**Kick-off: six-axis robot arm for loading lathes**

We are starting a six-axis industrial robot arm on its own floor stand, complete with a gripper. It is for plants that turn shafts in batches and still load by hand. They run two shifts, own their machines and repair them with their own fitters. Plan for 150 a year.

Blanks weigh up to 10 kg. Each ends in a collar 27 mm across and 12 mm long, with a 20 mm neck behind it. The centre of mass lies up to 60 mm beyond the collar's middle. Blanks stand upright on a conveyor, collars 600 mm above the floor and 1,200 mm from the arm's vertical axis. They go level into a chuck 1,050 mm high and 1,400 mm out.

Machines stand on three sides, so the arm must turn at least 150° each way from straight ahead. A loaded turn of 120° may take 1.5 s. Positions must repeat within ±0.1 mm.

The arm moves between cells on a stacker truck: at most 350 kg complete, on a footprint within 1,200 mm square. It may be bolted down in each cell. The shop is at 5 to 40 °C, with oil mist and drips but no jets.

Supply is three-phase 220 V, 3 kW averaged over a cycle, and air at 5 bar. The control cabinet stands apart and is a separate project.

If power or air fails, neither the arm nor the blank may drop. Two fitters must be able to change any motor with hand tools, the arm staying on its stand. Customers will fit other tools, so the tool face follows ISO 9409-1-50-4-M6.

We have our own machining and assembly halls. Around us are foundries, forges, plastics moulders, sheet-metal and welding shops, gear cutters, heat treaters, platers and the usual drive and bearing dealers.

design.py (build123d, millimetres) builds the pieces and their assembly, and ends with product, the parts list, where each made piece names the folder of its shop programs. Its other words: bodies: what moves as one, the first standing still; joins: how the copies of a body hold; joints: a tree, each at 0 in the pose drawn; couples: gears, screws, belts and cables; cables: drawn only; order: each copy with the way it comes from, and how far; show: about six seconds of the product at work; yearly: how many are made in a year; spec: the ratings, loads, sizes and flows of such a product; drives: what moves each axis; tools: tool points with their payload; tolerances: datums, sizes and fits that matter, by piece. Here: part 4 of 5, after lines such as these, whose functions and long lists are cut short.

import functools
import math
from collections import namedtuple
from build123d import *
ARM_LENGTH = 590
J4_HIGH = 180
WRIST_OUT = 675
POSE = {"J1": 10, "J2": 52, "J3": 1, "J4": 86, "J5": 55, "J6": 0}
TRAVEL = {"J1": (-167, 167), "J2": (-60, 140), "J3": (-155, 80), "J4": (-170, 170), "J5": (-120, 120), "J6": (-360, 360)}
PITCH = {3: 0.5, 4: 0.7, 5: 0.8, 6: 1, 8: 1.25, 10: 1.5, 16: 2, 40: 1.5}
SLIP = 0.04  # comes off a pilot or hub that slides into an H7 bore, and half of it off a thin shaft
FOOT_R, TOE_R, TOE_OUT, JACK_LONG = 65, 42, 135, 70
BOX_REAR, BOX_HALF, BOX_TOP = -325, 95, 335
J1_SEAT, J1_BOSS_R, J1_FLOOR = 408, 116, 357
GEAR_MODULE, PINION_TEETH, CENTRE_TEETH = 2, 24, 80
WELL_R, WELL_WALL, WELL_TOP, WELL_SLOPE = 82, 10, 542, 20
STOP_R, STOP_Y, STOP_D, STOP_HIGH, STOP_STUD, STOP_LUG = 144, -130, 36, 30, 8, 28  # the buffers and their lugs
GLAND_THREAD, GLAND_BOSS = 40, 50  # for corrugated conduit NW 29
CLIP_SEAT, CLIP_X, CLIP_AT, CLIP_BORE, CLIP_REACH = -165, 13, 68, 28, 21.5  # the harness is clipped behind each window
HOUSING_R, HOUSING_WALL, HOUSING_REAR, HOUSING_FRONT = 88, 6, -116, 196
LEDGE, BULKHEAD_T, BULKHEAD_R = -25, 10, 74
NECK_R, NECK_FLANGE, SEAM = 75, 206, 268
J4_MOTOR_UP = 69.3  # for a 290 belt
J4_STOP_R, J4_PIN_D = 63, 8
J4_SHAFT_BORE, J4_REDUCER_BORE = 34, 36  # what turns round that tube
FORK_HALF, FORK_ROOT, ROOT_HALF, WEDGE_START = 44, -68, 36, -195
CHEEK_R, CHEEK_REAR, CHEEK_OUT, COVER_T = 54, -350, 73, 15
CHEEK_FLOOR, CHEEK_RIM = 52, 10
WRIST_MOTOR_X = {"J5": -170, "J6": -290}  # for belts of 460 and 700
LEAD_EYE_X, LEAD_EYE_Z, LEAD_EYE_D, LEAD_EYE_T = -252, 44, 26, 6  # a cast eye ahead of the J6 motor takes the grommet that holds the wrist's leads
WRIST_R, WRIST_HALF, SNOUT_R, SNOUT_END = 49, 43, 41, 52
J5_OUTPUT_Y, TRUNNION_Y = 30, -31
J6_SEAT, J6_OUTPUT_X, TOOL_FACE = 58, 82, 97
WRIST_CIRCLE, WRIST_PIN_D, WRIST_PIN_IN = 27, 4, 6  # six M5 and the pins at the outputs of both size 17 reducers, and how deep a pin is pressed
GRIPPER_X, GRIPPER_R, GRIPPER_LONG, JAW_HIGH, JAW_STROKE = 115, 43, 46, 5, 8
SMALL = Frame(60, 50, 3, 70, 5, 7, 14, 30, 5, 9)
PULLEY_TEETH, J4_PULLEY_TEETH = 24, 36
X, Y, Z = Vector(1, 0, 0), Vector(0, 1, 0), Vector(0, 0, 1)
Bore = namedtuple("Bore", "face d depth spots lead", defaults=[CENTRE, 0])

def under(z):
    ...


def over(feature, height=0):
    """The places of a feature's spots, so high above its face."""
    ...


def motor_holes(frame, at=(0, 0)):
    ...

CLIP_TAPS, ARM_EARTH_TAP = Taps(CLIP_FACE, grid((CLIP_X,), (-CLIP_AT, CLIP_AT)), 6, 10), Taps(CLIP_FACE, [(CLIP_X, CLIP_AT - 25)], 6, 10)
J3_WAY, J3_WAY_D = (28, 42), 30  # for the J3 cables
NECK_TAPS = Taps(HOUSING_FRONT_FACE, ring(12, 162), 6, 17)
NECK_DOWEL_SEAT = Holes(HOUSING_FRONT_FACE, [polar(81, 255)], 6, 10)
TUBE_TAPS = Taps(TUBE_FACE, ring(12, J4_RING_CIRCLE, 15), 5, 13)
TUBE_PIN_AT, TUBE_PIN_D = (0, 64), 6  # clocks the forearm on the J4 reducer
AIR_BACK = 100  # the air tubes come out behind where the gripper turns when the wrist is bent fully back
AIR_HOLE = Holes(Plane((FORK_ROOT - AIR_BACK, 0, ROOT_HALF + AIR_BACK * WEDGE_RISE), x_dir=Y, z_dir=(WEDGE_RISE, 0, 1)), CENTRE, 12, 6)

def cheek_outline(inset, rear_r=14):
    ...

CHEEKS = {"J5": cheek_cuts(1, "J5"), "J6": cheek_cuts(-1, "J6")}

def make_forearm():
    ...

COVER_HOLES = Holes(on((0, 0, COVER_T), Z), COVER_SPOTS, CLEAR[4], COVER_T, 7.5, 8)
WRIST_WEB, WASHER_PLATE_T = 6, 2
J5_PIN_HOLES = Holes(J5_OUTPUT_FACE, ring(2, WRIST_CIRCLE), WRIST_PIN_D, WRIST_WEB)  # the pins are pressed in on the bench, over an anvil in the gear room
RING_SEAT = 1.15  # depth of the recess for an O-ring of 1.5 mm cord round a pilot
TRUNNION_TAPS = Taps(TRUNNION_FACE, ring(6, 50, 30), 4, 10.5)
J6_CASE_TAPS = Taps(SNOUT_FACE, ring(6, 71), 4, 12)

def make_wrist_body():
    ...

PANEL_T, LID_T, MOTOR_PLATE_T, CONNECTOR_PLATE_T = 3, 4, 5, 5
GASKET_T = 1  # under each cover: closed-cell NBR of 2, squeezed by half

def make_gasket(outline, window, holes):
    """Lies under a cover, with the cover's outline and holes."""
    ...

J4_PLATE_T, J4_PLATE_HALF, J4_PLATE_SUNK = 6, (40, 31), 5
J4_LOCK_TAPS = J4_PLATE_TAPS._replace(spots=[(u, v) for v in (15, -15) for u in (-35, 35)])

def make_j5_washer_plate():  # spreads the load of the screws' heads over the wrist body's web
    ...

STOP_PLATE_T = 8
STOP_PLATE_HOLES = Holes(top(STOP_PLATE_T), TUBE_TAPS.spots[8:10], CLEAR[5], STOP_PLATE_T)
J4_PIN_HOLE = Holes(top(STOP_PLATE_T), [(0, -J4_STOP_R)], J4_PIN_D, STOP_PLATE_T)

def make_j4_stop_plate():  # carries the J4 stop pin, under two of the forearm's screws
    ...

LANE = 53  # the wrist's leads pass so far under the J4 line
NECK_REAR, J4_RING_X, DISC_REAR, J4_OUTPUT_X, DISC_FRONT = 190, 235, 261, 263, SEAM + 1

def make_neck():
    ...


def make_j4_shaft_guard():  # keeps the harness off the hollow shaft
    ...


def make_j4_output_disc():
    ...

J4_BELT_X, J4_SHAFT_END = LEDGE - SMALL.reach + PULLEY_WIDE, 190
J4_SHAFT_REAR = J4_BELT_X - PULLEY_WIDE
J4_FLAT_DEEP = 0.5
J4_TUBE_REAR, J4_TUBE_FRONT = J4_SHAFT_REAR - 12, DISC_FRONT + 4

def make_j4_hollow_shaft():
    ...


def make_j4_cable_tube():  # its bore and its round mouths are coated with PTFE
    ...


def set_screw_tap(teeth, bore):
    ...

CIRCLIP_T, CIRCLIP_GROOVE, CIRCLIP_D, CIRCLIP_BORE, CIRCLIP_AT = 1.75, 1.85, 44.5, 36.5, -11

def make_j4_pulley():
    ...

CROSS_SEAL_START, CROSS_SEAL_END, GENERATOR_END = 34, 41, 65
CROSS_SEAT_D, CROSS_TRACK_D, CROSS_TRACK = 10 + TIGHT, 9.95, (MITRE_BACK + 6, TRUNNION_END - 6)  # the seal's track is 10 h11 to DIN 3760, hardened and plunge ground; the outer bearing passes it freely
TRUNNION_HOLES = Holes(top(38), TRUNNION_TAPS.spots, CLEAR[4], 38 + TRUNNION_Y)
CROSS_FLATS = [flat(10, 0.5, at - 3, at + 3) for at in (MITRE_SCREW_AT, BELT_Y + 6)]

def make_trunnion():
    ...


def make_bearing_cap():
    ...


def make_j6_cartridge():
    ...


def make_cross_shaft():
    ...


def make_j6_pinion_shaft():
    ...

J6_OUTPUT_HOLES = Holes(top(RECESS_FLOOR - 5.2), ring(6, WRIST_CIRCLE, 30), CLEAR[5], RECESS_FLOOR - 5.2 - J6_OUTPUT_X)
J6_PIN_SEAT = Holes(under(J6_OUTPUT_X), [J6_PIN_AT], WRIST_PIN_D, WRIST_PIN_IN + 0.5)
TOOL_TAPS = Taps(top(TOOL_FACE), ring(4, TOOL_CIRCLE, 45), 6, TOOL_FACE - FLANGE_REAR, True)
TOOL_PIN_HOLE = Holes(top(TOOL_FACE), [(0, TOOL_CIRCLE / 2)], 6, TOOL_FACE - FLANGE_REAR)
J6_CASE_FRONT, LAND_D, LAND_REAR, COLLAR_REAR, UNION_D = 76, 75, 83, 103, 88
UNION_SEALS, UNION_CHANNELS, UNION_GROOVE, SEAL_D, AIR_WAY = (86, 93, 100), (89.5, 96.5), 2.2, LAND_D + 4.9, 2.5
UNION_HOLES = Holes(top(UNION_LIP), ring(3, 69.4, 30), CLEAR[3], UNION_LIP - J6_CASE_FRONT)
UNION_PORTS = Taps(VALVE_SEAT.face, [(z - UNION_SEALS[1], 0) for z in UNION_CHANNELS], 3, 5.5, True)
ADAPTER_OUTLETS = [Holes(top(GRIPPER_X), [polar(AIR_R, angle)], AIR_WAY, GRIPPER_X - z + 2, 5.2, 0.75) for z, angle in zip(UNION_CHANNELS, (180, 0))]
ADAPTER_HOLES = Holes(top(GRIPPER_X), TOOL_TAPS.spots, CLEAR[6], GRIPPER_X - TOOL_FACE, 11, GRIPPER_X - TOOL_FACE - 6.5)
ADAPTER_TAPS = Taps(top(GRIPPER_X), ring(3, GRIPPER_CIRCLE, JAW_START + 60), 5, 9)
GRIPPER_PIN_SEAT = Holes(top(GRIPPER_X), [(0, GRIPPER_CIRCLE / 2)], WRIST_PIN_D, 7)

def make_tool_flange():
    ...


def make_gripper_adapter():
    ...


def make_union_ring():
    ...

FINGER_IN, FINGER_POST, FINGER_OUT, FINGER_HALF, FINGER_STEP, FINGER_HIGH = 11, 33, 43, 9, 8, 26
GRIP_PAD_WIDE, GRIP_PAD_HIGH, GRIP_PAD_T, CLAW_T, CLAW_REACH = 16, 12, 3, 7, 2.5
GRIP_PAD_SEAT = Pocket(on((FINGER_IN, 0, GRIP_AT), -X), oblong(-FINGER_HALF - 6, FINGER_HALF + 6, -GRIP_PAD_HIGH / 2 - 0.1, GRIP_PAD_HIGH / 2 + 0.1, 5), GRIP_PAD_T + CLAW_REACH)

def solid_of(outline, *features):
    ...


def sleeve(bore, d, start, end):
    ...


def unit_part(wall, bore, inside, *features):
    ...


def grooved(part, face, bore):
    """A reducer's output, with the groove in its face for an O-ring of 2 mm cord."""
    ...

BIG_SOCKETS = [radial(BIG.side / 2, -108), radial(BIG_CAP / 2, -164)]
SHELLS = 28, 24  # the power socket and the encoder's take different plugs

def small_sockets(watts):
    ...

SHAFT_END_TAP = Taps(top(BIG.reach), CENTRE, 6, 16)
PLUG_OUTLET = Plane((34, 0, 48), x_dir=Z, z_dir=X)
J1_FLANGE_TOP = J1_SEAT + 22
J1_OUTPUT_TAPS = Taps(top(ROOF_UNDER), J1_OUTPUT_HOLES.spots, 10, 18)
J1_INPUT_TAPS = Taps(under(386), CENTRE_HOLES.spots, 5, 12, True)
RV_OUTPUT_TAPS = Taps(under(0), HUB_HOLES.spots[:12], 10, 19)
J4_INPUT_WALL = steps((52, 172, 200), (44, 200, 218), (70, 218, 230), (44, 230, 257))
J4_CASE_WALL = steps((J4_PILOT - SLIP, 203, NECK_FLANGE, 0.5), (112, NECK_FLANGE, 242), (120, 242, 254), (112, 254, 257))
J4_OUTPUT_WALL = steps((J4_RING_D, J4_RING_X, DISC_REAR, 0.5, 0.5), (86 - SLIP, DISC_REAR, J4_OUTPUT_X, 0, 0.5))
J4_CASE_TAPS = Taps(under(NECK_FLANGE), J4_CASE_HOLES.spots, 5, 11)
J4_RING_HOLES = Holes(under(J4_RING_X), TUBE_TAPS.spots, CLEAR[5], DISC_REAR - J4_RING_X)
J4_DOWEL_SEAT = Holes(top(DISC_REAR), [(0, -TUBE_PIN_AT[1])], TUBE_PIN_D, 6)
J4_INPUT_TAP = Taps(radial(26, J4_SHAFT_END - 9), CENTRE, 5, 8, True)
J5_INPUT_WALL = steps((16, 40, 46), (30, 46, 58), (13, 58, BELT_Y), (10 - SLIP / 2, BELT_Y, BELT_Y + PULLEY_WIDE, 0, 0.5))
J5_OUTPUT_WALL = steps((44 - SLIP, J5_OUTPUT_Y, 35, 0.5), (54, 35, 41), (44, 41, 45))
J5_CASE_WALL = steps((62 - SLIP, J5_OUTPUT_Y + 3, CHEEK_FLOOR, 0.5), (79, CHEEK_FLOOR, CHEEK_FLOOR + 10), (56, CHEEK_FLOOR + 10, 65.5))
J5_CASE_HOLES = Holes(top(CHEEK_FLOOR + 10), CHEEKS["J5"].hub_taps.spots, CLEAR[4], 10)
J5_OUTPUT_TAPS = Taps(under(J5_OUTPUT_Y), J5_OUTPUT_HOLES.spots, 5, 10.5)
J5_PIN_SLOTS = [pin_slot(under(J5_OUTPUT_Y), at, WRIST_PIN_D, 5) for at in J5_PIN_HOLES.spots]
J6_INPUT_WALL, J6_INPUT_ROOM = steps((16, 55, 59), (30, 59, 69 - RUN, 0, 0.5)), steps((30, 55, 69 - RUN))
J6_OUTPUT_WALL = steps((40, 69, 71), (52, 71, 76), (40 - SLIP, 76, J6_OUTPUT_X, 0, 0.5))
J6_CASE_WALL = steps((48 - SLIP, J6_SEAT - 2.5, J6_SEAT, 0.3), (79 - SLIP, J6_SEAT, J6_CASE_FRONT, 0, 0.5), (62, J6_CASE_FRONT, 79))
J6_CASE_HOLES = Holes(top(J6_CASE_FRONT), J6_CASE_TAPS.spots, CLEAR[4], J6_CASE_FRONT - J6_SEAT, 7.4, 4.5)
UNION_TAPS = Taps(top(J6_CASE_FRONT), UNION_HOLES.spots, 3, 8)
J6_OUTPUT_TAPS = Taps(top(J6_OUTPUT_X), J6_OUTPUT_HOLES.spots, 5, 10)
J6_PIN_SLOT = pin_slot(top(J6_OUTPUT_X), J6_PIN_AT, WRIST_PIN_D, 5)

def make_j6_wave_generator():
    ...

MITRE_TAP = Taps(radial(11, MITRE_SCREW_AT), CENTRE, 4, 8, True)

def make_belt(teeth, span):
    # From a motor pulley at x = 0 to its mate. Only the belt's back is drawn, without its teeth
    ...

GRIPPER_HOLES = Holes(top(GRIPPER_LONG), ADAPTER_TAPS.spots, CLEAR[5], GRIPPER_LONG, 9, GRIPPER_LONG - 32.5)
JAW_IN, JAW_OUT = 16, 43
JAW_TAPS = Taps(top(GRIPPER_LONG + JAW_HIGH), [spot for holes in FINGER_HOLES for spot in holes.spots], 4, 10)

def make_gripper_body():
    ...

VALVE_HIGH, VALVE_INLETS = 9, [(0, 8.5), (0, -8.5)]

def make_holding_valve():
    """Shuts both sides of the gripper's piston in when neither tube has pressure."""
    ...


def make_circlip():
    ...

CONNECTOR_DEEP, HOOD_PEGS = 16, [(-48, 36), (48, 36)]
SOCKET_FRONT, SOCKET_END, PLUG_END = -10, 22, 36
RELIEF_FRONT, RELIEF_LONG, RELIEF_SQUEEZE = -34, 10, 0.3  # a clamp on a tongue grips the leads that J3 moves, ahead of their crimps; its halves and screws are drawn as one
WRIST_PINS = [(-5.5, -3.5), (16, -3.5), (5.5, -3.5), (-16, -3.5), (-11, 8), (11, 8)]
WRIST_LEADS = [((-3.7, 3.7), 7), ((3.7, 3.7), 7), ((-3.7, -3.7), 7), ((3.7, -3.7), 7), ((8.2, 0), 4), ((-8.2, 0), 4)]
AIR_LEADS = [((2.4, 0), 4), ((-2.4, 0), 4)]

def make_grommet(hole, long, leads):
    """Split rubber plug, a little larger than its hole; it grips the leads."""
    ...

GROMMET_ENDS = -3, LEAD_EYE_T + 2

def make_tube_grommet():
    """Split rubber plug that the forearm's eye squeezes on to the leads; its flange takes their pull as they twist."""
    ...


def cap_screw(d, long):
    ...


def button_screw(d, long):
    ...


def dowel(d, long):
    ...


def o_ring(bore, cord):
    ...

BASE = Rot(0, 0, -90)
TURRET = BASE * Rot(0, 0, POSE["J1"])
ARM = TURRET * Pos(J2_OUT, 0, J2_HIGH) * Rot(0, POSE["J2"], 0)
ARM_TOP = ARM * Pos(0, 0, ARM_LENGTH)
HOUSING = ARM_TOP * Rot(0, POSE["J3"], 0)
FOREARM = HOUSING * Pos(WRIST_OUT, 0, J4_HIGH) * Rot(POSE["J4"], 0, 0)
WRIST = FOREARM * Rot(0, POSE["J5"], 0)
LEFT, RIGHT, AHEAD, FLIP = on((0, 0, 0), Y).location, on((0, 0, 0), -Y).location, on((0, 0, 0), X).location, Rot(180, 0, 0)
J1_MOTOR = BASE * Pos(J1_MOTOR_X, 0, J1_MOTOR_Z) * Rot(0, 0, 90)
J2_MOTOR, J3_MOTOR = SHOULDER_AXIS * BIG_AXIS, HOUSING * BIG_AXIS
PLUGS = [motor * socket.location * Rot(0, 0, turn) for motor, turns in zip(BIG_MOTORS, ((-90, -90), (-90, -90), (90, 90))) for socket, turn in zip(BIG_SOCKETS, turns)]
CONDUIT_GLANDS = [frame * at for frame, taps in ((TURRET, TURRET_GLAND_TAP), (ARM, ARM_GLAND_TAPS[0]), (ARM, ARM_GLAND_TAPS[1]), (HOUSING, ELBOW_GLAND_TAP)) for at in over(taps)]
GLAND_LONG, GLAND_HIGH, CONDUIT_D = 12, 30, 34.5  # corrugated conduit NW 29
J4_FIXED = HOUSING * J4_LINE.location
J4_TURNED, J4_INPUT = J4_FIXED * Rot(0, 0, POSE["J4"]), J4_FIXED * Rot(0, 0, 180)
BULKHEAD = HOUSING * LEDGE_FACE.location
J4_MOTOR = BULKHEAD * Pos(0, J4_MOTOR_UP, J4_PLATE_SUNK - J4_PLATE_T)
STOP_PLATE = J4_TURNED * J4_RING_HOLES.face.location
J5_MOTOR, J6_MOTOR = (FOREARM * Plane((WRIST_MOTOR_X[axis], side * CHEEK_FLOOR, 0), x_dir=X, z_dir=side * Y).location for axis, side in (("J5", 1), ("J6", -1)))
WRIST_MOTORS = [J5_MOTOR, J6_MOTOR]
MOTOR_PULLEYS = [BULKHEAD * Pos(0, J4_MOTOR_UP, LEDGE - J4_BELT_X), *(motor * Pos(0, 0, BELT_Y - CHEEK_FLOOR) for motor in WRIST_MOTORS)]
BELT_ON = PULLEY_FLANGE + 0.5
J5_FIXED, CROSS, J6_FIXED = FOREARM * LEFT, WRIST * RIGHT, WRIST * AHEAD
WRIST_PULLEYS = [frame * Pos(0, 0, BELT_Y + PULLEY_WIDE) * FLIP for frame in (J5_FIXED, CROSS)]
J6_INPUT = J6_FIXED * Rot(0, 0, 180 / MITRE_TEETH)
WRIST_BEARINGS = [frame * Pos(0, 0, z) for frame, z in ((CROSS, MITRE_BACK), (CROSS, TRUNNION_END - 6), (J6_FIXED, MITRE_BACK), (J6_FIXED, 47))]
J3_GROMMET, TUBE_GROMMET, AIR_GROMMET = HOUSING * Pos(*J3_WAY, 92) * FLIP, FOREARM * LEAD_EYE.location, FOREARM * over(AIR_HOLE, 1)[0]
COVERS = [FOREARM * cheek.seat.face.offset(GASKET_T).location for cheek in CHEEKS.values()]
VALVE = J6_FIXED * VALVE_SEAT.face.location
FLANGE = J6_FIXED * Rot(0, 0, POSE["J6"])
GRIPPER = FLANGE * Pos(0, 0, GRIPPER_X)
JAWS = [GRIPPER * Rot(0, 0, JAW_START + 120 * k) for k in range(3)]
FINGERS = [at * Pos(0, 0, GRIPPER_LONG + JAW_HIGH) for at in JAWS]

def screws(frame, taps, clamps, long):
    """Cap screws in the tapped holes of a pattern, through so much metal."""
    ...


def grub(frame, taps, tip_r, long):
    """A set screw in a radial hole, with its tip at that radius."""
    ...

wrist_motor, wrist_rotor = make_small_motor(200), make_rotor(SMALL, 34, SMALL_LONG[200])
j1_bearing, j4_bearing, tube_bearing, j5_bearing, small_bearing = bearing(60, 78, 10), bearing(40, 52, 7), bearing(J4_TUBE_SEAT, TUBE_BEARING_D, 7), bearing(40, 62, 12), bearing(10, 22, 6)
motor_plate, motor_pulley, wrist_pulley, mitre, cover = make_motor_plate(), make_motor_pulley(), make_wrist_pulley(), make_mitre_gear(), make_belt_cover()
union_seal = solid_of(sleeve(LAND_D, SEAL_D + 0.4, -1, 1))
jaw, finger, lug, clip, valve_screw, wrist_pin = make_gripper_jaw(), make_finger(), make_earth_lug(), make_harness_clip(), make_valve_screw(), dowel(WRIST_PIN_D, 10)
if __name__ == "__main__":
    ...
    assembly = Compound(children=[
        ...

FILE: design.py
        *screws(J4_MOTOR, J4_LOCK_TAPS, BULKHEAD_T - J4_PLATE_SUNK, 12),  # J4 plate screw
        *[at * motor_pulley for at in MOTOR_PULLEYS],  # Motor pulley
        *[grub(at, set_screw_tap(PULLEY_TEETH, SMALL.shaft), SMALL.key_top, 6) for at in MOTOR_PULLEYS],  # Motor pulley set screw, thread lock
        MOTOR_PULLEYS[0] * Pos(0, 0, BELT_ON) * Rot(0, 0, -90) * make_belt(J4_PULLEY_TEETH, J4_MOTOR_UP),  # J4 belt-1
        J4_INPUT * Pos(0, 0, J4_SHAFT_REAR) * make_j4_pulley(),  # J4 pulley-1
        grub(J4_INPUT * Pos(0, 0, J4_SHAFT_REAR), set_screw_tap(J4_PULLEY_TEETH, 40), 20 - J4_FLAT_DEEP, 6),  # J4 pulley set screw, thread lock-1
        J4_INPUT * make_j4_hollow_shaft(),  # J4 hollow shaft-1
        grub(J4_INPUT, J4_INPUT_TAP, 20 - J4_FLAT_DEEP, 6),  # J4 shaft set screw, thread lock-1
        J4_FIXED * make_j4_cable_tube(),  # J4 cable tube-1
        TUBE_GROMMET * make_tube_grommet(),  # Tube grommet-1
        J4_FIXED * Pos(0, 0, J4_SHAFT_REAR - 10) * tube_bearing[0],  # Tube bearing inner ring-1
        J4_FIXED * Pos(0, 0, J4_SHAFT_REAR - 10) * tube_bearing[1],  # Tube bearing outer ring-1
        J4_FIXED * Pos(0, 0, J4_SHAFT_REAR + CIRCLIP_AT) * make_circlip(),  # Tube bearing circlip-1
        J4_FIXED * make_neck(),  # Neck-1
        *screws(HOUSING, NECK_TAPS, NECK_FLANGE - HOUSING_FRONT, 25),  # Neck screw
        HOUSING * over(NECK_DOWEL_SEAT, -8)[0] * dowel(6, 16),  # Neck pin-1
        J4_FIXED * make_j4_shaft_guard(),  # J4 shaft guard-1
        J4_FIXED * unit_part(J4_CASE_WALL, 0, [J4_INPUT_WALL], J4_CASE_TAPS),  # J4 reducer case-1
        J4_TURNED * unit_part(J4_OUTPUT_WALL, J4_REDUCER_BORE, [J4_CASE_WALL], J4_RING_HOLES, J4_DOWEL_SEAT),  # J4 reducer output-1

        J4_INPUT * unit_part(J4_INPUT_WALL, J4_REDUCER_BORE, [], Bore(under(172), 40, J4_SHAFT_END - 172, lead=0.5), J4_INPUT_TAP),  # J4 wave generator-1
        *screws(J4_FIXED, J4_CASE_TAPS, NECK_FLANGE - NECK_REAR, 25),  # J4 case screw
        J4_TURNED * make_j4_output_disc(),  # J4 output disc-1
        J4_TURNED * over(J4_DOWEL_SEAT, -6)[0] * dowel(TUBE_PIN_D, 20),  # Forearm pin-1
        STOP_PLATE * make_j4_stop_plate(),  # J4 stop plate-1
        *[STOP_PLATE * at * cap_screw(5, 50) for at in over(STOP_PLATE_HOLES)],  # Stop plate screw
        STOP_PLATE * over(J4_PIN_HOLE, 0.5 - STOP_PLATE_T)[0] * dowel(J4_PIN_D - SLIP / 2, 22),  # J4 stop pin-1

        FOREARM * make_forearm(),  # Forearm-1
        AIR_GROMMET * make_grommet(AIR_HOLE.d, 8, AIR_LEADS),  # Air grommet-1
        *screws(FOREARM, TUBE_TAPS._replace(spots=[at for at in TUBE_TAPS.spots if at not in STOP_PLATE_HOLES.spots]), DISC_FRONT - J4_RING_X, 45),  # Forearm screw
        *[at * Pos(0, 0, -GASKET_T) * make_gasket(cheek_outline(0), cheek_outline(CHEEK_RIM, 9), COVER_HOLES) for at in COVERS],  # Belt gasket
        *[at * cover for at in COVERS],  # Belt cover
        *[s for cheek in CHEEKS.values() for s in screws(FOREARM, cheek.cover_taps, COVER_T - COVER_HOLES.sunk + GASKET_T, 16)],  # Belt cover screw
        *[at * wrist_motor for at in WRIST_MOTORS],  # Wrist motor
        *[at * wrist_rotor for at in WRIST_MOTORS],  # Wrist rotor
        *[at * motor_plate for at in WRIST_MOTORS],  # Motor plate
        *[at * Pos(*spot, -SMALL.flange) * FLIP * cap_screw(5, 12) for at in WRIST_MOTORS for spot in motor_holes(SMALL)],  # Wrist motor screw
        *[s for cheek in CHEEKS.values() for s in screws(FOREARM, cheek.plate_taps, MOTOR_PLATE_T, 12)],  # Motor plate screw
        *[at * wrist_pulley for at in WRIST_PULLEYS],  # Wrist pulley
        *[grub(at, set_screw_tap(PULLEY_TEETH, 10), 4.5, 10) for at in WRIST_PULLEYS],  # Wrist pulley set screw, thread lock
        MOTOR_PULLEYS[1] * Pos(0, 0, BELT_ON) * make_belt(PULLEY_TEETH, -WRIST_MOTOR_X["J5"]),  # J5 belt-1
        MOTOR_PULLEYS[2] * Pos(0, 0, BELT_ON) * make_belt(PULLEY_TEETH, -WRIST_MOTOR_X["J6"]),  # J6 belt-1
        J5_FIXED * unit_part(J5_CASE_WALL, 0, [J5_INPUT_WALL, J5_OUTPUT_WALL], J5_CASE_HOLES),  # J5 reducer case-1
        WRIST * LEFT * grooved(unit_part(J5_OUTPUT_WALL, 0, [J5_INPUT_WALL], J5_OUTPUT_TAPS, *J5_PIN_SLOTS), under(J5_OUTPUT_Y), 35),  # J5 reducer output-1
        WRIST * LEFT * Pos(0, 0, J5_OUTPUT_Y + 0.75) * o_ring(35, 2),  # J5 output O-ring-1
        J5_FIXED * unit_part(J5_INPUT_WALL, 0, [], CROSS_FLATS[1]),  # J5 input shaft-1
        *[s for cheek in CHEEKS.values() for s in screws(FOREARM, cheek.hub_taps, 10, 16)],  # Cheek screw
        FOREARM * RIGHT * make_bearing_cap(),  # Bearing cap-1
        CROSS * Pos(0, 0, FORK_HALF) * j5_bearing[0],  # J5 bearing inner ring-1
        CROSS * Pos(0, 0, FORK_HALF) * j5_bearing[1],  # J5 bearing outer ring-1

        WRIST * make_wrist_body(),  # Wrist body-1
        WRIST * LEFT * Pos(0, 0, J5_OUTPUT_Y - WRIST_WEB - WASHER_PLATE_T) * make_j5_washer_plate(),  # J5 washer plate-1
        *screws(WRIST * LEFT, J5_OUTPUT_TAPS, WRIST_WEB + WASHER_PLATE_T, 16),  # J5 output screw, thread lock
        *[frame * at * wrist_pin for frame, seats in ((WRIST, J5_PIN_HOLES), (FLANGE, J6_PIN_SEAT), (FLANGE, GRIPPER_PIN_SEAT)) for at in over(seats, -WRIST_PIN_IN)],  # Wrist pin
        CROSS * make_trunnion(),  # Trunnion-1
        CROSS * Pos(0, 0, -TRUNNION_Y - RING_SEAT / 2) * o_ring(40, 1.5),  # Trunnion O-ring-1
        CROSS * solid_of(sleeve(CROSS_TRACK_D, 19, CROSS_SEAL_START, CROSS_SEAL_END)),  # Cross shaft seal-1
        *screws(WRIST, TRUNNION_TAPS, TRUNNION_HOLES.depth, 16),  # Trunnion screw
        *[at * small_bearing[0] for at in WRIST_BEARINGS],  # Wrist bearing inner ring
        *[at * small_bearing[1] for at in WRIST_BEARINGS],  # Wrist bearing outer ring
        CROSS * make_cross_shaft(),  # Cross shaft-1
        J6_INPUT * make_j6_pinion_shaft(),  # J6 pinion shaft-1
        *[at * mitre for at in (CROSS, J6_INPUT)],  # Mitre gear
        *[grub(at, MITRE_TAP, 4.5, 6) for at in (CROSS, J6_INPUT)],  # Mitre set screw, thread lock
        J6_FIXED * make_j6_cartridge(),  # J6 cartridge-1
        J6_FIXED * Pos(0, 0, SNOUT_END - RING_SEAT / 2) * o_ring(34, 1.5),  # Cartridge O-ring-1
        J6_FIXED * grooved(unit_part(J6_CASE_WALL, 0, [J6_INPUT_ROOM, J6_OUTPUT_WALL], J6_CASE_HOLES, UNION_TAPS), under(J6_SEAT), 54),  # J6 reducer case-1
        J6_FIXED * Pos(0, 0, J6_SEAT + 0.75) * o_ring(54, 2),  # J6 reducer O-ring-1
        FLANGE * unit_part(J6_OUTPUT_WALL, 0, [], J6_OUTPUT_TAPS, J6_PIN_SLOT),  # J6 reducer output-1
        J6_INPUT * make_j6_wave_generator(),  # J6 wave generator-1
        J6_INPUT * solid_of(sleeve(3.2, 11, GENERATOR_END, GENERATOR_END + 1)),  # Generator washer-1
        J6_INPUT * Pos(0, 0, GENERATOR_END + 1) * button_screw(3, 8),  # Generator screw, thread lock-1
        *screws(WRIST, J6_CASE_TAPS, J6_CASE_FRONT - J6_CASE_HOLES.sunk - SNOUT_END, 30),  # J6 case screw
        FLANGE * make_tool_flange(),  # Tool flange-1
        *screws(FLANGE, J6_OUTPUT_TAPS, J6_OUTPUT_HOLES.depth, 12),  # J6 output screw, thread lock
        J6_FIXED * make_union_ring(),  # Union ring-1
        *screws(J6_FIXED, UNION_TAPS, UNION_HOLES.depth, 10),  # Union screw
        *[J6_FIXED * Pos(0, 0, z) * union_seal for z in UNION_SEALS],  # Union seal
        VALVE * make_holding_valve(),  # Holding valve-1
        *[J6_FIXED * at * valve_screw for at in over(UNION_PORTS, VALVE_HIGH)],  # Valve screw
        FLANGE * make_gripper_adapter(),  # Gripper adapter-1
        *[FLANGE * over(outlet, -outlet.sunk / 2)[0] * o_ring(3, 1) for outlet in ADAPTER_OUTLETS],  # Port O-ring
        FLANGE * over(TOOL_PIN_HOLE, -8)[0] * dowel(6, 16),  # Tool pin-1
        *screws(FLANGE, TOOL_TAPS, ADAPTER_HOLES.depth - ADAPTER_HOLES.sunk, 16),  # Adapter screw, thread lock
        GRIPPER * make_gripper_body(),  # Gripper body-1
        *screws(FLANGE, ADAPTER_TAPS, GRIPPER_LONG - GRIPPER_HOLES.sunk, 40),  # Gripper screw
        *[at * jaw for at in JAWS],  # Gripper jaw
        *[at * finger for at in FINGERS],  # Finger
        *[at * over(GRIP_PAD_SEAT, GRIP_PAD_T / 2 - GRIP_PAD_SEAT.depth)[0] * Box(GRIP_PAD_WIDE, GRIP_PAD_HIGH, GRIP_PAD_T) for at in FINGERS],  # Grip pad
        *[s for at in JAWS for s in screws(at, JAW_TAPS, FINGER_STEP, 16)],  # Finger screw
    ])


# ---------------------------------------------------------------- the product

ORANGE, BLACK, STEEL, ALUMINIUM = "#f89a26 paint", "#141416 paint", "steel", "aluminium"


def some(name, *numbers):
    return [f"{name}-{n}" for n in numbers]


def each(name, last, first=1):
    return some(name, *range(first, last + 1))


def one(*names):
    return [f"{name}-1" for name in names]


def spot(frame, *point):
    return [round(v, 3) for v in (frame * Pos(*point)).position]


def way(frame, direction=Z):
    return [round(v, 6) for v in (frame * Pos(Vector(direction).normalized())).position - frame.position]


def made(name, material, finish):
    return {name: {"folder": name.lower().replace(" ", "_"), "material": material, "finish": finish}}


def threads(*patterns):
    ends = lambda taps, at: {"from": spot(at, 0, 0, 0), "to": spot(at, 0, 0, -taps.depth)}
    return [{"male": False, "d": taps.d, "pitch": taps.pitch or PITCH[taps.d], **ends(taps, at)} for taps in patterns for at in over(taps)]


def male(d, at, start, end):
    return {"male": True, "d": d, "pitch": 1.5, "from": spot(at, 0, 0, start), "to": spot(at, 0, 0, end)}


def unit(name, material, finish, parts):
    # The parts of one bought unit
    return {part: {"bought": name, "material": material, "finish": finish, "grams": grams, **({"threads": listed} if listed else {})} for part, (grams, listed) in parts.items()}


def bought(piece, name, material, finish, grams, listed=None):
    return unit(name, material, finish, {piece: (grams, listed)})


def rings(piece, name, inner, outer):
    return unit(name, "bearing steel 100Cr6", STEEL, {f"{piece} inner ring": (inner, None), f"{piece} outer ring": (outer, None)})


CAP_SCREWS = {  # all of class 12.9
    "Base bolt": "M16x50", "Bottom cover screw": "M5x12", "Earth screw": "M6x10", "Wrist socket screw": "M3x10",
    "Connector plate screw": "M4x12", "Connector screw": "M4x8", "Battery cover screw": "M4x10", "Cell clamp screw": "M3x4", "Board screw": "M3x6",
    "Motor screw, thread sealant": "M8x30", "Input gear bolt, thread lock": "M6x50", "Centre gear screw, thread lock": "M5x20", "J1 case screw": "M10x40", "J1 output screw": "M10x30",
    "Tube screw": "M4x10", "Turret cover screw": "M4x10", "Reducer case screw": "M8x40", "Hub screw": "M10x30", "Elbow cover screw": "M4x12", "Bulkhead screw": "M5x20",
    "J4 motor screw": "M5x12", "J4 plate screw": "M5x12", "Neck screw": "M6x25", "J4 case screw": "M5x25", "Stop plate screw": "M5x50", "Forearm screw": "M5x45", "Belt cover screw": "M4x16",
    "Wrist motor screw": "M5x12", "Motor plate screw": "M4x12", "Cheek screw": "M4x16", "J5 output screw, thread lock": "M5x16", "Trunnion screw": "M4x16", "J6 case screw": "M4x30",
    "J6 output screw, thread lock": "M5x12", "Adapter screw, thread lock": "M6x16", "Gripper screw": "M5x40", "Finger screw": "M4x16", "Union screw": "M3x10", "Harness clip screw": "M6x10", "Arm cover screw": "M4x10"}
PAINTED_OVER = ("Neck screw", "Belt cover screw", "Elbow cover screw", "Turret cover screw", "Arm cover screw", "Hub screw")
STANDARD = {
    "Jacking bolt": f"ISO4017 M16x{JACK_LONG}", "Lock nut": "ISO4032 M16", "Base washer": "ISO7089 M16", "Pinion screw, thread lock": "ISO7380 M6x16", "Board standoff": "STANDOFF M3x8",
    "Grease plug, thread sealant": "ISO4026 M8x8", "Access plug, thread lock": "ISO4026 M8x6", "Generator screw, thread lock": "ISO7380 M3x8",
    "Motor pulley set screw, thread lock": "ISO4026 M4x6", "J4 pulley set screw, thread lock": "ISO4026 M4x6",
    "J4 shaft set screw, thread lock": "ISO4026 M5x6", "Wrist pulley set screw, thread lock": "ISO4026 M4x10", "Mitre set screw, thread lock": "ISO4026 M4x6",
    "Base pin": "ISO2338 12x40", "Output pin": "ISO2338 8x20", "Neck pin": "ISO2338 6x16", "Tool pin": "ISO2338 6x16", "Forearm pin": "ISO2338 6x20", "Wrist pin": "ISO2338 4x10",
    "Motor O-ring": "ORING 110x3", "Reducer O-ring": "ORING 155x3", "J1 reducer O-ring": "ORING 177x3", "Tube O-ring": "ORING 50x2", "J1 output O-ring": "ORING 100x2", "Hub O-ring": "ORING 80x2",
    "J5 output O-ring": "ORING 35x2", "Trunnion O-ring": "ORING 40x1.5", "Cartridge O-ring": "ORING 34x1.5", "J6 reducer O-ring": "ORING 54x2", "Port O-ring": "ORING 3x1",
    "Wrist bearing inner ring": "BEARING 6900", "Wrist bearing outer ring": "BEARING 6900"}  # with two shields (2Z) and greased for life
SERVO = "AC servo motor {} 220 V {} rpm ({} at most), {} N m rated, {} N m peak, {} frame, with 24 V brake {} N m and 17-bit absolute encoder"

PIECES = {
    **made("Stand plate", "mild steel S235", BLACK), **made("Stand post", "mild steel S235", BLACK), **made("Foot plate", "mild steel S235", BLACK),
    **made("Base", "cast iron", BLACK), **made("Turret", "ductile iron", ORANGE), **made("Lower arm", "ductile iron", ORANGE),
    # Elbow housing, forearm and wrist body come from the foundry heat treated to T6, for the threads and screw seats that carry the load
    **made("Elbow housing", "aluminium A356", ORANGE), **made("Forearm", "aluminium A356", ORANGE), **made("Belt cover", "aluminium A356", ORANGE), **made("Wrist body", "aluminium A356", ORANGE),
    **made("Connector plate", "mild steel S235", BLACK), **made("Battery cover", "steel DC01", BLACK), **made("Cell clamp", "steel DC01", "zinc steel"), **made("Battery board", "FR4", "green plastic"),
    **made("Turret cover", "aluminium 5052-H32", ORANGE), **made("Elbow cover", "aluminium 5052-H32", ORANGE), **made("Motor plate", "mild steel S235", "zinc steel"),
    **made("J4 motor plate", "mild steel S235", "zinc steel"), **made("J4 stop plate", "structural steel S355", "zinc steel"), **made("J5 washer plate", "structural steel S355", "zinc steel"),
    **made("Bottom cover", "steel DC01", BLACK), **made("Arm cover", "steel DC01", ORANGE), **made("J1 stop pin", "steel C45", STEEL),
    **made("J1 pinion", "case-hardening steel 16MnCr5", STEEL), **made("J1 centre gear", "case-hardening steel 16MnCr5", STEEL), **made("J1 cable tube", "steel C45", STEEL),
    **made("Bulkhead", "aluminium 6061-T6", ALUMINIUM), **made("Neck", "aluminium 6061-T6", ORANGE), **made("J4 output disc", "steel C45", STEEL),
    **made("J4 hollow shaft", "steel C45", STEEL), **made("J4 cable tube", "steel C45", STEEL), **made("J4 shaft guard", "aluminium 6061-T6", ALUMINIUM),
    **made("Motor pulley", "aluminium 6061-T6", ALUMINIUM), **made("Wrist pulley", "aluminium 6061-T6", ALUMINIUM), **made("J4 pulley", "aluminium 6061-T6", ALUMINIUM),
    **made("Trunnion", "steel C45", STEEL), **made("Bearing cap", "aluminium 6061-T6", ALUMINIUM), **made("J6 cartridge", "steel C45", STEEL),
    **made("Cross shaft", "alloy steel 42CrMo4", STEEL), **made("J6 pinion shaft", "alloy steel 42CrMo4", STEEL), **made("Tool flange", "steel C45", STEEL),
    **made("Union ring", "aluminium 6061-T6", ALUMINIUM), **made("Gripper adapter", "aluminium 6061-T6", ALUMINIUM), **made("Finger", "aluminium 6061-T6", ALUMINIUM),

    **unit(SERVO.format("1.5 kW", 2000, 3000, 7.16, 21.5, 130, 10) + ", oil seal on the shaft", "steel", "#1c1c1e paint", {
        "Servo motor": (6200, [male(shell, socket.location, 4, 16) for socket, shell in zip(BIG_SOCKETS, SHELLS)]), "Servo rotor": (2000, threads(SHAFT_END_TAP))}),
    **unit(SERVO.format("400 W", 3000, 5000, 1.27, 3.82, 60, 1.3), "steel", "#1c1c1e paint", {"J4 motor": (1350, None), "J4 rotor": (350, None)}),
    **unit(SERVO.format("200 W", 3000, 5000, 0.64, 1.91, 60, 1.3), "steel", "#1c1c1e paint", {"Wrist motor": (1050, None), "Wrist rotor": (250, None)}),
    **unit("hollow cycloidal reducer RV-50C, ratio 32.54, with main bearings", "steel", STEEL, {
        "J1 reducer case": (6600, None), "J1 reducer output": (7000, threads(J1_OUTPUT_TAPS)), "J1 reducer input": (1000, threads(J1_INPUT_TAPS))}),
    **unit("cycloidal reducer RV-80N, ratio 141, with main bearings and input gear", "steel", STEEL, {
        "J2 reducer case": (3300, None), "J2 reducer output": (6000, threads(RV_OUTPUT_TAPS)), "J2 input gear": (400, None)}),
    **unit("cycloidal reducer RV-80N, ratio 101, with main bearings and input gear", "steel", STEEL, {
        "J3 reducer case": (3300, None), "J3 reducer output": (6000, threads(RV_OUTPUT_TAPS)), "J3 input gear": (400, None)}),
    **unit("hollow strain wave reducer size 32, ratio 50, with crossed roller bearing and a through hole of 36", "steel", STEEL, {
        "J4 reducer case": (1400, threads(J4_CASE_TAPS)), "J4 reducer output": (1150, None), "J4 wave generator": (550, threads(J4_INPUT_TAP))}),
    **unit("strain wave reducer size 17 of the high-torque series SHG, ratio 100, with input shaft and crossed roller bearing", "steel", STEEL, {
        "J5 reducer case": (560, None), "J5 reducer output": (190, threads(J5_OUTPUT_TAPS)), "J5 input shaft": (90, None)}),
    **unit("strain wave reducer size 17, ratio 50, with crossed roller bearing", "steel", "brass", {  # the case is yellow-passivated steel
        "J6 reducer case": (490, threads(UNION_TAPS)), "J6 reducer output": (140, threads(J6_OUTPUT_TAPS)), "J6 wave generator": (50, None)}),
    **unit("three-jaw air gripper with double-acting cylinder, rear ports and a closing spring that keeps the grip, bore 63, stroke 16, 335 N at 5 bar, 120 N without air", "aluminium", ALUMINIUM, {
        "Gripper body": (1000, None), "Gripper jaw": (48, threads(JAW_TAPS))}),
    **bought("Grip pad", "gripper pad 16 x 12 x 3, NBR 60 Shore A with a knobbed face, friction 0.5 on oiled steel", "rubber NBR", "black rubber", 1),
    **bought("Holding valve", "pressure-holding valve: double pilot-operated check valve with two push-in ports for 4 mm tube, gasket and hand release, 10 bar", "aluminium", ALUMINIUM, 14),
    **bought("Valve screw", "hollow screw M3 x 13 with captive seal", "brass", "nickel", 1, [{**male(3, Location(), -VALVE_HIGH + 1, -VALVE_HIGH - 4), "pitch": PITCH[3]}]),
    # The slipper ring and the O-ring behind it are drawn as one
    **bought("Union seal", "rotary seal 75 x 79.9 x 2.2, carbon-filled PTFE ring on a lightly loaded NBR O-ring, fitted with PFPE grease", "rubber NBR", "black rubber", 2),
    **bought("Tube bearing circlip", "retaining ring DIN 472 42 x 1.75", "spring steel", "blackened steel", 5), **rings("Tube bearing", "ball bearing 6806 2RZ C3, 30 x 42 x 7, greased for life", 10, 15),
    **rings("J1 bearing", "ball bearing 6812, 60 x 78 x 10", 45, 60), **rings("J4 bearing", "ball bearing 6808 2RZ, 40 x 52 x 7, greased for life", 14, 20), **rings("J5 bearing", "ball bearing 6908 2RS, 40 x 62 x 12, greased for life", 45, 70),
    **bought("Mitre gear", "mitre gear module 1.5, 20 teeth, hardened, bore 10", "steel", STEEL, 45, threads(MITRE_TAP)),
    **bought("J4 belt", "toothed belt HTD 290-5M-9", "rubber", "black rubber", 10), **bought("J5 belt", "toothed belt HTD 460-5M-9", "rubber", "black rubber", 16),
    **bought("J6 belt", "toothed belt HTD 700-5M-9", "rubber", "black rubber", 25),
    **bought("J1 oil seal", "radial shaft seal 50 x 65 x 8, NBR", "rubber NBR", "black rubber", 25), **bought("Cross shaft seal", "radial shaft seal 10 x 19 x 7, NBR", "rubber NBR", "black rubber", 3),
    **bought("Grease inlet plug, thread sealant", "socket pipe plug DIN 906 M16 x 1.5", "steel", "blackened steel", 12, [male(16, Location(), 0, -10)]),
    # The buffer and its steel plate are drawn as one
    **bought("Stop buffer", "buffer 36 x 30, solid polyurethane 95 Shore A on a steel plate with an M8 stud, locked with adhesive", "polyurethane rubber", "black rubber", 52, [{**male(8, Location(), 0, -STOP_STUD), "pitch": PITCH[8]}]),
    **bought("J1 stop buffer", "buffer sleeve 30 x 20 for a pin of 24, polyurethane 92 Shore A", "polyurethane rubber", "black rubber", 6),
    **bought("Stop hatch plug", "blanking plug for a hole of 40", "rubber EPDM", "black rubber", 19), **bought("Sight plug", "blanking plug for a hole of 8", "rubber EPDM", ORANGE, 0.3),
    **bought("J4 stop pin", "parallel pin 8 h8 x 22, quenched and tempered to 1000 MPa", "alloy steel 42CrMo4", STEEL, 9),
    **bought("Pinion washer", "shaft end washer 6.6 x 28 x 2", "steel", "blackened steel", 9), **bought("Generator washer", "shaft end washer 3.2 x 11 x 1", "steel", "blackened steel", 0.7),
    **bought("Motor plug", "right-angle MS plug size 20, keyed, with removable crimp contacts 500 V 23 A", "aluminium", "#39402f paint", 90, [{**male(SHELLS[0], Location(), 4, 16), "male": False}]),
    **bought("Encoder plug", "right-angle MS plug size 16S, keyed, with removable crimp contacts 200 V 5 A", "aluminium", "#39402f paint", 65, [{**male(SHELLS[1], Location(), 4, 16), "male": False}]),
    **bought("Conduit gland", "conduit gland M40 x 1.5 for NW 29", "PA6", "black plastic", 42, [male(GLAND_THREAD, Location(), 0, -GLAND_LONG)]),
    **bought("Cable gland", "cable gland M16 x 1.5", "PA6", "black plastic", 8, [male(16, Location(), 0, -8)]),
    **unit("heavy-duty connector size 24B: bulkhead housing with strain-relief bar, top-entry hood with locking levers, "
           "frame with earth terminals and six single modules for removable crimp contacts: three with 3 of 40 A and 4 of 10 A at 400 V, "
           "one with 12 of 250 V 10 A, one with 25 of 50 V 4 A, and one for two 4 mm air tubes", "aluminium", "#3a3c3f paint", {
        "Base connector": (330, None), "Cable hood": (420, None)}),
    **unit("panel connector with a screwed strain-relief clamp for six leads and removable crimp contacts: two power inserts with 6 shrouded poles of 600 V AC/DC 10 A, two encoder inserts with 8 poles of 250 V 5 A, "
           "four coded and latched cable plugs of the same ratings with strain relief, and two push-in ports for 4 mm air tubes", "PA6 V0", "black plastic", {
        "Wrist socket": (35, None), "Wrist power plug": (4, None), "Wrist encoder plug": (3, None)}),
    **bought("Harness clip", "rubber-lined P-clip 28 x 14 for M6", "steel", "zinc steel", 17),
    **bought("Earth lug", "ring terminal M6 for 2.5 to 6 mm2, toothed under its eye", "copper", "tin", 4),
    **bought("J3 grommet", "split grommet for a hole of 30, two cables", "rubber EPDM", "black rubber", 11),
    **bought("Tube grommet", "split grommet with a flange, for a hole of 26, six leads", "rubber EPDM", "black rubber", 6),
    **bought("Air grommet", "split grommet for a hole of 12, two 4 mm tubes", "rubber EPDM", "#d9831c plastic", 1),
    **bought("Cell pad", "self-adhesive foam pad 25 x 25 x 2", "foam", "black rubber", 1),
    **{piece: entry for name, grams in (("Bottom", 10), ("Connector", 4), ("Battery", 2), ("Turret", 3), ("Arm", 3), ("Elbow", 3), ("Belt", 4))
       for piece, entry in bought(f"{name} gasket", f"{name.lower()} gasket, oil-proof closed-cell NBR 2 mm, cut to drawing", "rubber NBR", "black rubber", grams).items()},
    **bought("Encoder cell", "lithium cell ER14505 3.6 V 2.4 Ah, shrink-wrapped over both ends, with leads and plug, not rechargeable", "PVC", "#1c5fb0 plastic", 19),  # a steel can in a sleeve
    **{name: {"bought": f"ISO4762 {size}", "finish": ORANGE if name in PAINTED_OVER else "blackened steel"} for name, size in CAP_SCREWS.items()},
    **{name: {"bought": size} for name, size in STANDARD.items()},
}
PIECES["Access plug, thread lock"]["finish"] = ORANGE
PIECES["Lock nut"]["finish"] = "blackened steel"
PIECES["Tube bearing circlip"]["flexible"] = True

BODIES = {
    "base": one("Base"),
    "J1 rotor": one("Servo rotor", "J1 pinion", "Pinion washer", "Pinion screw, thread lock"),
    "J1 input": one("J1 reducer input", "J1 centre gear", "J1 bearing inner ring") + each("Centre gear screw, thread lock", 6),
    "turret": one("Turret", "J1 reducer output", "J1 output O-ring", "Output pin", "J1 cable tube", "Tube O-ring", "Turret gasket", "Turret cover", "Stop hatch plug", "J2 reducer case", "Reducer O-ring", "Conduit gland")
    + each("J1 output screw", 9) + each("Tube screw", 4) + each("Turret cover screw", 4) + each("Cable gland", 2) + each("Reducer case screw", 16) + ["Servo motor-2", "Motor O-ring-2", "Motor plug-2", "Encoder plug-2"]
    + each("Motor screw, thread sealant", 8, 5) + some("Grease plug, thread sealant", 3, 4, 11) + each("Stop buffer", 2),
    "J2 rotor": ["Servo rotor-2", "J2 input gear-1", "Input gear bolt, thread lock-1"],
    "lower arm": one("Lower arm", "J2 reducer output", "J3 reducer output", "Arm gasket", "Arm cover") + each("Hub O-ring", 2) + each("Hub screw", 24) + some("Output pin", 2, 3) + some("Conduit gland", 2, 3)
    + each("Grease plug, thread sealant", 10, 7) + each("Harness clip", 2) + each("Harness clip screw", 2) + each("Arm cover screw", 6) + ["Earth lug-2", "Earth screw-2"],
    "elbow": one("Elbow housing", "J3 reducer case", "Elbow gasket", "Elbow cover", "Bulkhead", "J4 bearing outer ring", "J4 motor", "J4 motor plate", "J4 belt", "Neck", "Neck pin", "J4 shaft guard", "J4 reducer case", "Wrist socket", "J3 grommet")
    + one("Sight plug") + each("Access plug, thread lock", 2) + each("Wrist power plug", 2) + each("Wrist encoder plug", 2)
    + ["Servo motor-3", "Motor O-ring-3", "Motor plug-3", "Encoder plug-3", "Reducer O-ring-2", "Conduit gland-4", "Stop buffer-3", "Stop buffer-4"] + each("Motor screw, thread sealant", 12, 9)
    + some("Grease plug, thread sealant", 5, 6) + each("Reducer case screw", 32, 17) + each("Elbow cover screw", 7) + each("Bulkhead screw", 4) + each("J4 motor screw", 4) + each("J4 plate screw", 4) + each("Wrist socket screw", 2)
    + each("Neck screw", 12) + each("J4 case screw", 16),
    "J3 rotor": ["Servo rotor-3", "J3 input gear-1", "Input gear bolt, thread lock-2"],
    "J4 rotor": one("J4 rotor", "Motor pulley", "Motor pulley set screw, thread lock"),
    "J4 input": one("J4 wave generator", "J4 hollow shaft", "J4 shaft set screw, thread lock", "J4 pulley", "J4 pulley set screw, thread lock", "J4 bearing inner ring", "Tube bearing outer ring", "Tube bearing circlip"),

    "forearm": one("Forearm", "J4 reducer output", "J4 output disc", "Forearm pin", "J4 stop plate", "J4 stop pin", "J4 cable tube", "Tube grommet", "Air grommet", "Tube bearing inner ring", "J5 belt", "J6 belt", "J5 reducer case", "Bearing cap", "J5 bearing outer ring")
    + each("Stop plate screw", 2) + each("Forearm screw", 10) + each("Belt gasket", 2) + each("Belt cover", 2) + each("Belt cover screw", 10) + each("Wrist motor", 2) + each("Motor plate", 2)
    + each("Wrist motor screw", 8) + each("Motor plate screw", 8) + each("Cheek screw", 16),
    "J5 rotor": ["Wrist rotor-1", "Motor pulley-2", "Motor pulley set screw, thread lock-2"],
    "J5 input": one("J5 input shaft", "Wrist pulley", "Wrist pulley set screw, thread lock"),
    "J6 rotor": ["Wrist rotor-2", "Motor pulley-3", "Motor pulley set screw, thread lock-3"],
    "wrist": one("Wrist body", "J5 reducer output", "J5 output O-ring", "Trunnion", "Trunnion O-ring", "Cross shaft seal", "J5 bearing inner ring", "J6 cartridge", "Cartridge O-ring", "J6 reducer case", "J6 reducer O-ring", "Union ring")
    + one("J5 washer plate", "Holding valve") + each("J5 output screw, thread lock", 6) + each("Wrist pin", 2) + each("Trunnion screw", 6) + each("Wrist bearing outer ring", 4) + each("J6 case screw", 6) + some("Grease plug, thread sealant", 12, 13)
    + each("Union screw", 3) + each("Union seal", 3) + each("Valve screw", 2),
    "cross shaft": one("Cross shaft", "Mitre gear", "Mitre set screw, thread lock") + ["Wrist pulley-2", "Wrist pulley set screw, thread lock-2"] + some("Wrist bearing inner ring", 1, 2),
    "J6 input": one("J6 pinion shaft", "J6 wave generator", "Generator washer", "Generator screw, thread lock") + ["Mitre gear-2", "Mitre set screw, thread lock-2"] + some("Wrist bearing inner ring", 3, 4),
    "flange": one("Tool flange", "J6 reducer output", "Gripper adapter", "Tool pin", "Gripper body") + some("Wrist pin", 3, 4) + each("J6 output screw, thread lock", 6) + each("Adapter screw, thread lock", 4) + each("Port O-ring", 2) + each("Gripper screw", 3),
    **{f"jaw {k}": [f"Gripper jaw-{k}", f"Finger-{k}", f"Grip pad-{k}", *some("Finger screw", 2 * k - 1, 2 * k)] for k in (1, 2, 3)},
}

JOINS = [
    *[[post, other, "weld"] for post, foot in zip(each("Stand post", 4), each("Foot plate", 4)) for other in ("Stand plate-1", foot)],  # MAG fillet welds
    *[[standoff, "Battery cover-1", "press"] for standoff in each("Board standoff", 4)],
    *[[*one(a, b), "press"] for a, b in (
        ("J1 oil seal", "Base"), ("J1 bearing inner ring", "J1 centre gear"), ("J4 bearing inner ring", "J4 hollow shaft"), ("Tube bearing outer ring", "J4 pulley"), ("J5 bearing inner ring", "Trunnion"),
        ("Cross shaft seal", "Trunnion"), ("J1 stop buffer", "J1 stop pin"), ("Stop hatch plug", "Turret"), ("Sight plug", "Neck"), ("Neck pin", "Elbow housing"),
        ("Tool pin", "Tool flange"), ("Forearm pin", "J4 reducer output"), ("J3 grommet", "Elbow housing"), ("Tube grommet", "Forearm"), ("Air grommet", "Forearm"))],
    *[[ring, seat, "press"] for ring, seat in zip(each("Wrist bearing inner ring", 4), one("Cross shaft", "Cross shaft", "J6 pinion shaft", "J6 pinion shaft"))],
    *[[pin, seat, "press"] for pin, seat in zip(each("Base pin", 2) + each("Output pin", 3), one("Stand plate", "Stand plate", "J1 reducer output", "J2 reducer output", "J3 reducer output"))],
    *[[pin, seat, "press"] for pin, seat in zip(each("Wrist pin", 4), one("Wrist body", "Wrist body", "Tool flange", "Gripper adapter"))],
    *[[*one(part, seat), "glue"] for part, seat in (("J1 stop pin", "Base"), ("J4 cable tube", "J4 output disc"), ("J4 stop pin", "J4 stop plate"), ("J4 shaft guard", "Neck"))],  # retaining compound
    [*one("Cell pad", "Cell clamp"), "glue"],
    *[[pad, finger, "glue"] for pad, finger in zip(each("Grip pad", 3), each("Finger", 3))],
]


def hinge(name, parent, child, frame, direction=Z):
    travel = {"range": [end - POSE[name] for end in TRAVEL[name]]} if name in TRAVEL else {}
    return {"name": name, "type": "hinge", "on": parent, "moves": child, "at": spot(frame, 0, 0, 0), "axis": way(frame, direction), **travel}


def spindle(name, parent, frame, direction=Z):
    return hinge(name, parent, name, frame, direction)


JOINTS = [
    hinge("J1", "base", "turret", BASE * Pos(0, 0, J1_FLANGE_TOP)), hinge("J2", "turret", "lower arm", ARM, Y), hinge("J3", "lower arm", "elbow", HOUSING, Y),
    hinge("J4", "elbow", "forearm", J4_FIXED * Pos(0, 0, J4_OUTPUT_X)), hinge("J5", "forearm", "wrist", WRIST, Y), hinge("J6", "wrist", "flange", J6_FIXED * Pos(0, 0, J6_OUTPUT_X)),
    spindle("J1 input", "base", BASE * Pos(0, 0, J1_SEAT)), spindle("J1 rotor", "base", J1_MOTOR), spindle("J2 rotor", "turret", J2_MOTOR, -Z), spindle("J3 rotor", "elbow", J3_MOTOR, -Z),
    spindle("J4 input", "elbow", J4_FIXED), spindle("J4 rotor", "elbow", J4_MOTOR, -Z), spindle("J5 input", "forearm", J5_FIXED * Pos(0, 0, CHEEK_FLOOR)), spindle("J5 rotor", "forearm", J5_MOTOR),
    spindle("J6 input", "wrist", J6_FIXED * Pos(0, 0, SNOUT_END)), spindle("cross shaft", "wrist", CROSS * Pos(0, 0, FORK_HALF)), spindle("J6 rotor", "forearm", J6_MOTOR),
    *[{"name": f"jaw {k}", "type": "slide", "on": "flange", "moves": f"jaw {k}", "at": spot(at, JAW_IN, 0, GRIPPER_LONG), "axis": way(at, X), "range": [-JAW_STROKE / 2, JAW_STROKE / 2]} for k, at in enumerate(JAWS, 1)],
]

COUPLES = [
    *[{"follows": follows, "drive": axis, "ratio": ratio, "between": one(*parts), "unit": True} for follows, axis, ratio, parts in (
        ("J1 input", "J1", 32.54, ("J1 reducer input", "J1 reducer output")), ("J2 rotor", "J2", 141, ("J2 input gear", "J2 reducer output")),
        ("J3 rotor", "J3", -101, ("J3 input gear", "J3 reducer output")), ("J4 input", "J4", -50, ("J4 wave generator", "J4 reducer output")),
        ("J5 input", "J5", -100, ("J5 input shaft", "J5 reducer output")), ("J6 input", "J6", -50, ("J6 wave generator", "J6 reducer output")))],
    {"follows": "J1 rotor", "drive": "J1 input", "ratio": -CENTRE_TEETH / PINION_TEETH, "between": one("J1 pinion", "J1 centre gear")},
    {"follows": "J4 rotor", "drive": "J4 input", "between": one("Motor pulley", "J4 pulley"), "belt": "J4 belt-1"},
    {"follows": "J5 rotor", "drive": "J5 input", "between": ["Motor pulley-2", "Wrist pulley-1"], "belt": "J5 belt-1"},
    {"follows": "cross shaft", "drive": "J6 input", "ratio": -1, "between": each("Mitre gear", 2)},
    {"follows": "J6 rotor", "drive": "cross shaft", "between": ["Motor pulley-3", "Wrist pulley-2"], "belt": "J6 belt-1"},
]

# Torques are the lesser of what the reducer bears and what the motor gives through it; the J3 and J4 drives are set lower, to spare the J4 bearing and the J4 stop.
# The payload is 10 kg with its centre up to 250 from J5, and J1 to J3 take 0.4 s to reach their speeds. J5 then holds 28 N m at rest and 69 in the ramps, and J3 needs 563.
# Of the 580 N m that the J4 bearing may bear, that takes 112 at rest, 290 in the ramps, 501 in a stop on all three brakes, and 575 with J3 at its peak.
DRIVES = [
    {"joint": "J1", "by": ["Servo motor-1", "Servo rotor-1"], "rated": 490, "peak": 1225, "speed": 145, "brake": True},
    {"joint": "J2", "by": ["Servo motor-2", "Servo rotor-2"], "rated": 784, "peak": 1960, "speed": 120, "brake": True},
    {"joint": "J3", "by": ["Servo motor-3", "Servo rotor-3"], "rated": 412, "peak": 850, "speed": 170, "brake": True},
    {"joint": "J4", "by": one("J4 motor", "J4 rotor"), "rated": 39, "peak": 98, "speed": 300, "brake": True},
    {"joint": "J5", "by": ["Wrist motor-1", "Wrist rotor-1"], "rated": 31, "peak": 70, "speed": 220, "brake": True},
    {"joint": "J6", "by": ["Wrist motor-2", "Wrist rotor-2"], "rated": 16, "peak": 34, "speed": 520, "brake": True, "with": "J5"},
    *[{"joint": f"jaw {k}", "by": ["Gripper body-1", f"Gripper jaw-{k}"], "rated": 335, "peak": 335, "speed": 40} for k in (1, 2, 3)],
]

AIR_TUBE, EARTH_WIRE = "#c9ced2 plastic", "#7da52b plastic"


def station(body, frame, point=(0, 0, 0), direction=Z):
    return body, (frame * Pos(*point)).position, Vector(way(frame, direction))


def stations(body, frame, *rows):
    return [station(body, frame, point, direction) for point, direction in rows]


def strand(route, r, angle):
    """One cable of the harness, laid so far from its middle."""
    side, before = Vector(0, 0, r).rotate(Axis((0, 0, 0), route[0][2]), angle), route[0][2]
    for body, at, along in route:
        if (turn := before.cross(along)).length > 1e-3:
            side = side.rotate(Axis((0, 0, 0), turn), before.get_angle(along))
        before = along
        yield body, at + side, along


def cable(d, *route, finish="black rubber"):
    return {"d": d, "finish": finish, "through": [[body, [round(v, 2) for v in at], [round(v, 4) for v in along]] for body, at, along in route]}


def contact(y, z):
    return station("base", BASE, (BOX_REAR + CONNECTOR_DEEP - CONNECTOR_PLATE_T - GASKET_T, y, z), X)


def plug_end(body, k):
    return station(body, PLUGS[k] * PLUG_OUTLET.location, direction=-Z)


def gland_ends(body, k, outward):
    ends = [station(body, CONDUIT_GLANDS[k], (0, 0, z), Z if outward else -Z) for z in (-20, GLAND_HIGH)]
    return ends if outward else ends[::-1]


SHOULDER_LOOP = [gland_ends("turret", 0, True)[1], station("turret", TURRET, (85, -258, 455), (1, -0.15, -0.05)), gland_ends("lower arm", 1, False)[0]]
ELBOW_LOOP = [gland_ends("lower arm", 2, True)[1], station("lower arm", ARM_TOP, (24, -224, 2), (0.5, -0.8, 0.33)), station("elbow", HOUSING, (57, -224, 172), (-0.2, 0.82, 0.54)),
              gland_ends("elbow", 3, False)[0]]
IN_CLIPS = [((u - CLIP_REACH, CLIP_SEAT - CLIP_BORE / 2 - 1.5, ARM_LENGTH / 2 + v), Z) for u, v in CLIP_TAPS.spots]
HARNESS = [
    contact(0, 262), station("base", BASE, (-130, 0, 262), X), *stations("turret", TURRET, ((0, 7.5, 360), Z), ((0, 7.5, 460), Z), ((0, -42, 514), -Y)), *SHOULDER_LOOP,
    gland_ends("lower arm", 1, False)[1], *stations("lower arm", ARM, ((0, -166, 165), (0, -0.35, 1)), *IN_CLIPS, ((0, -166, ARM_LENGTH - 165), (0, 0.35, 1))),
    gland_ends("lower arm", 2, True)[0], *ELBOW_LOOP, gland_ends("elbow", 3, False)[1]]
# Seven cables of 7 lie round one of 9, and three of 4 in their valleys: 27.3 across, in clips of 28 and a conduit of 29
STRANDS = [list(strand(HARNESS, r, 360 * k / 7)) for r, places in ((8.1, (2, 1, 0, 3, 4, 5, 6)), (11.6, (5.5, 6.5, 1.5))) for k in places]
TO_FIRST_CLIP = 11  # stations of the harness


def in_lane(k, height):
    u, v = WRIST_PINS[k]
    return station("elbow", BULKHEAD, (u, v - LANE, height))


def to_bulkhead(k):
    """With slack to draw the socket out through the elbow's rear."""
    u, v = WRIST_PINS[k]
    return [*stations("elbow", HOUSING, ((92, -50 - u / 3, 172 + v), (0.8, 0.2, -0.8)), ((92, -14 - u / 2, 124 + v), (-1, 0.7, -0.1))), in_lane(k, RELIEF_FRONT), in_lane(k, SOCKET_FRONT)]


def to_j4_motor(k):
    """Round a service loop, so that the motor is plugged before the bulkhead goes in."""
    y = -46 - 8 * k
    return [*stations("elbow", HOUSING, ((88, y - 4, 180), (1, 0, -0.5)), ((135, y, 159), X), ((158, y, 182), Z), ((135, y, 205), -X)), socket_end("elbow", J4_MOTOR, 400, k)]


def through_j4(k):
    """From its plug under the J4 pulley through the J4 tube, and over the J6 motor to the grommet. Nothing holds it between the two, and it lies untwisted at the zero of J4."""
    (u, v), (pin_u, pin_v) = WRIST_LEADS[k][0], WRIST_PINS[k]
    r = (LANE + v - pin_v) / 2
    bend = [in_lane(k, LEDGE - J4_TUBE_REAR), station("elbow", HOUSING, (J4_TUBE_REAR - r, (u - pin_u) / 2, J4_HIGH + v - r), Z)]
    in_tube = [station(body, FOREARM * Rot(-back * POSE["J4"], 0, 0), (J4_TUBE_FRONT - back * (J4_TUBE_FRONT - J4_TUBE_REAR) - WRIST_OUT, u, v), X)
               for body, back in (("elbow", 1), ("elbow", 2 / 3), ("forearm", 1 / 3), ("forearm", 0))]
    return [in_lane(k, PLUG_END if k < 4 else SOCKET_END), *bend, *in_tube,
            station("forearm", FOREARM, (WRIST_MOTOR_X["J6"] - 15, u, LEAD_EYE_Z + v), X), *[station("forearm", TUBE_GROMMET, (u, v, z)) for z in GROMMET_ENDS]]


def to_wrist_motor(axis, k):
    """Over the motor and across its front (J5), or down between the motors and up again (J6): slack to draw the motor out until the plug is in the hand."""
    x, side = WRIST_MOTOR_X[axis], (-1, 1)[k]
    if axis == "J5":
        motor, bow = J5_MOTOR, [((x + 10 + 8 * k, 20 * side, 39 + 3 * k), X), ((x + 36 + 8 * k, -6 * side, 33 + 6 * k), -side * Y)]
    else:
        motor, bow = J6_MOTOR, [((x + 80, 6 * side, 4), -Z), ((x + 80, 6 * side, -12), -Z), ((x + 58, 18 * side, -38), (-1, 0.55 * side, 0))]
    return [*stations("forearm", FOREARM, *bow), socket_end("forearm", motor, 200, k)]


def to_union(k):
    """Over the J5 motor, out through the air grommet, and in a bow that follows J5 to the valve on the union's ring."""
    (y, _), _ = AIR_LEADS[k]
    return [station("forearm", FOREARM, (FORK_ROOT - AIR_BACK - 22, y, 35), X),
            *stations("forearm", AIR_GROMMET, ((y, 0, -8), Z), ((y, 0, 0), Z)),
            *stations("forearm", FOREARM, ((-112, y - 40, 108), (0.75, -0.65, 0)), ((-36, y - 106, 64), (0.6, -0.45, -0.65))),
            station("wrist", WRIST, (20, y - 130, 0), X), *stations("wrist", VALVE * Pos(*VALVE_INLETS[k]), ((0, 0, 22), -Z), ((0, 0, 4), -Z))]


def socket_end(body, motor, watts, k):
    return station(body, motor * small_sockets(watts)[k].location, (0, 10, 6), -Y)


def to_j3_motor(x):
    return stations("elbow", HOUSING, ((x + 8, -12, 143), (-0.1, 1, -0.2)), ((x, J3_WAY[1], 108), -Z), ((x, J3_WAY[1], 92), -Z), ((x, 64, 70), Y))


def j2_lead(x):
    return [contact(x * 0.6, 244), station("base", BASE, (-130, x, 244), X), *stations("turret", TURRET, ((x, -4, 360), Z), ((x, -4, 484), Z), ((x, 31, 519), Y), ((x, WELL_R + 25, 519), Y))]
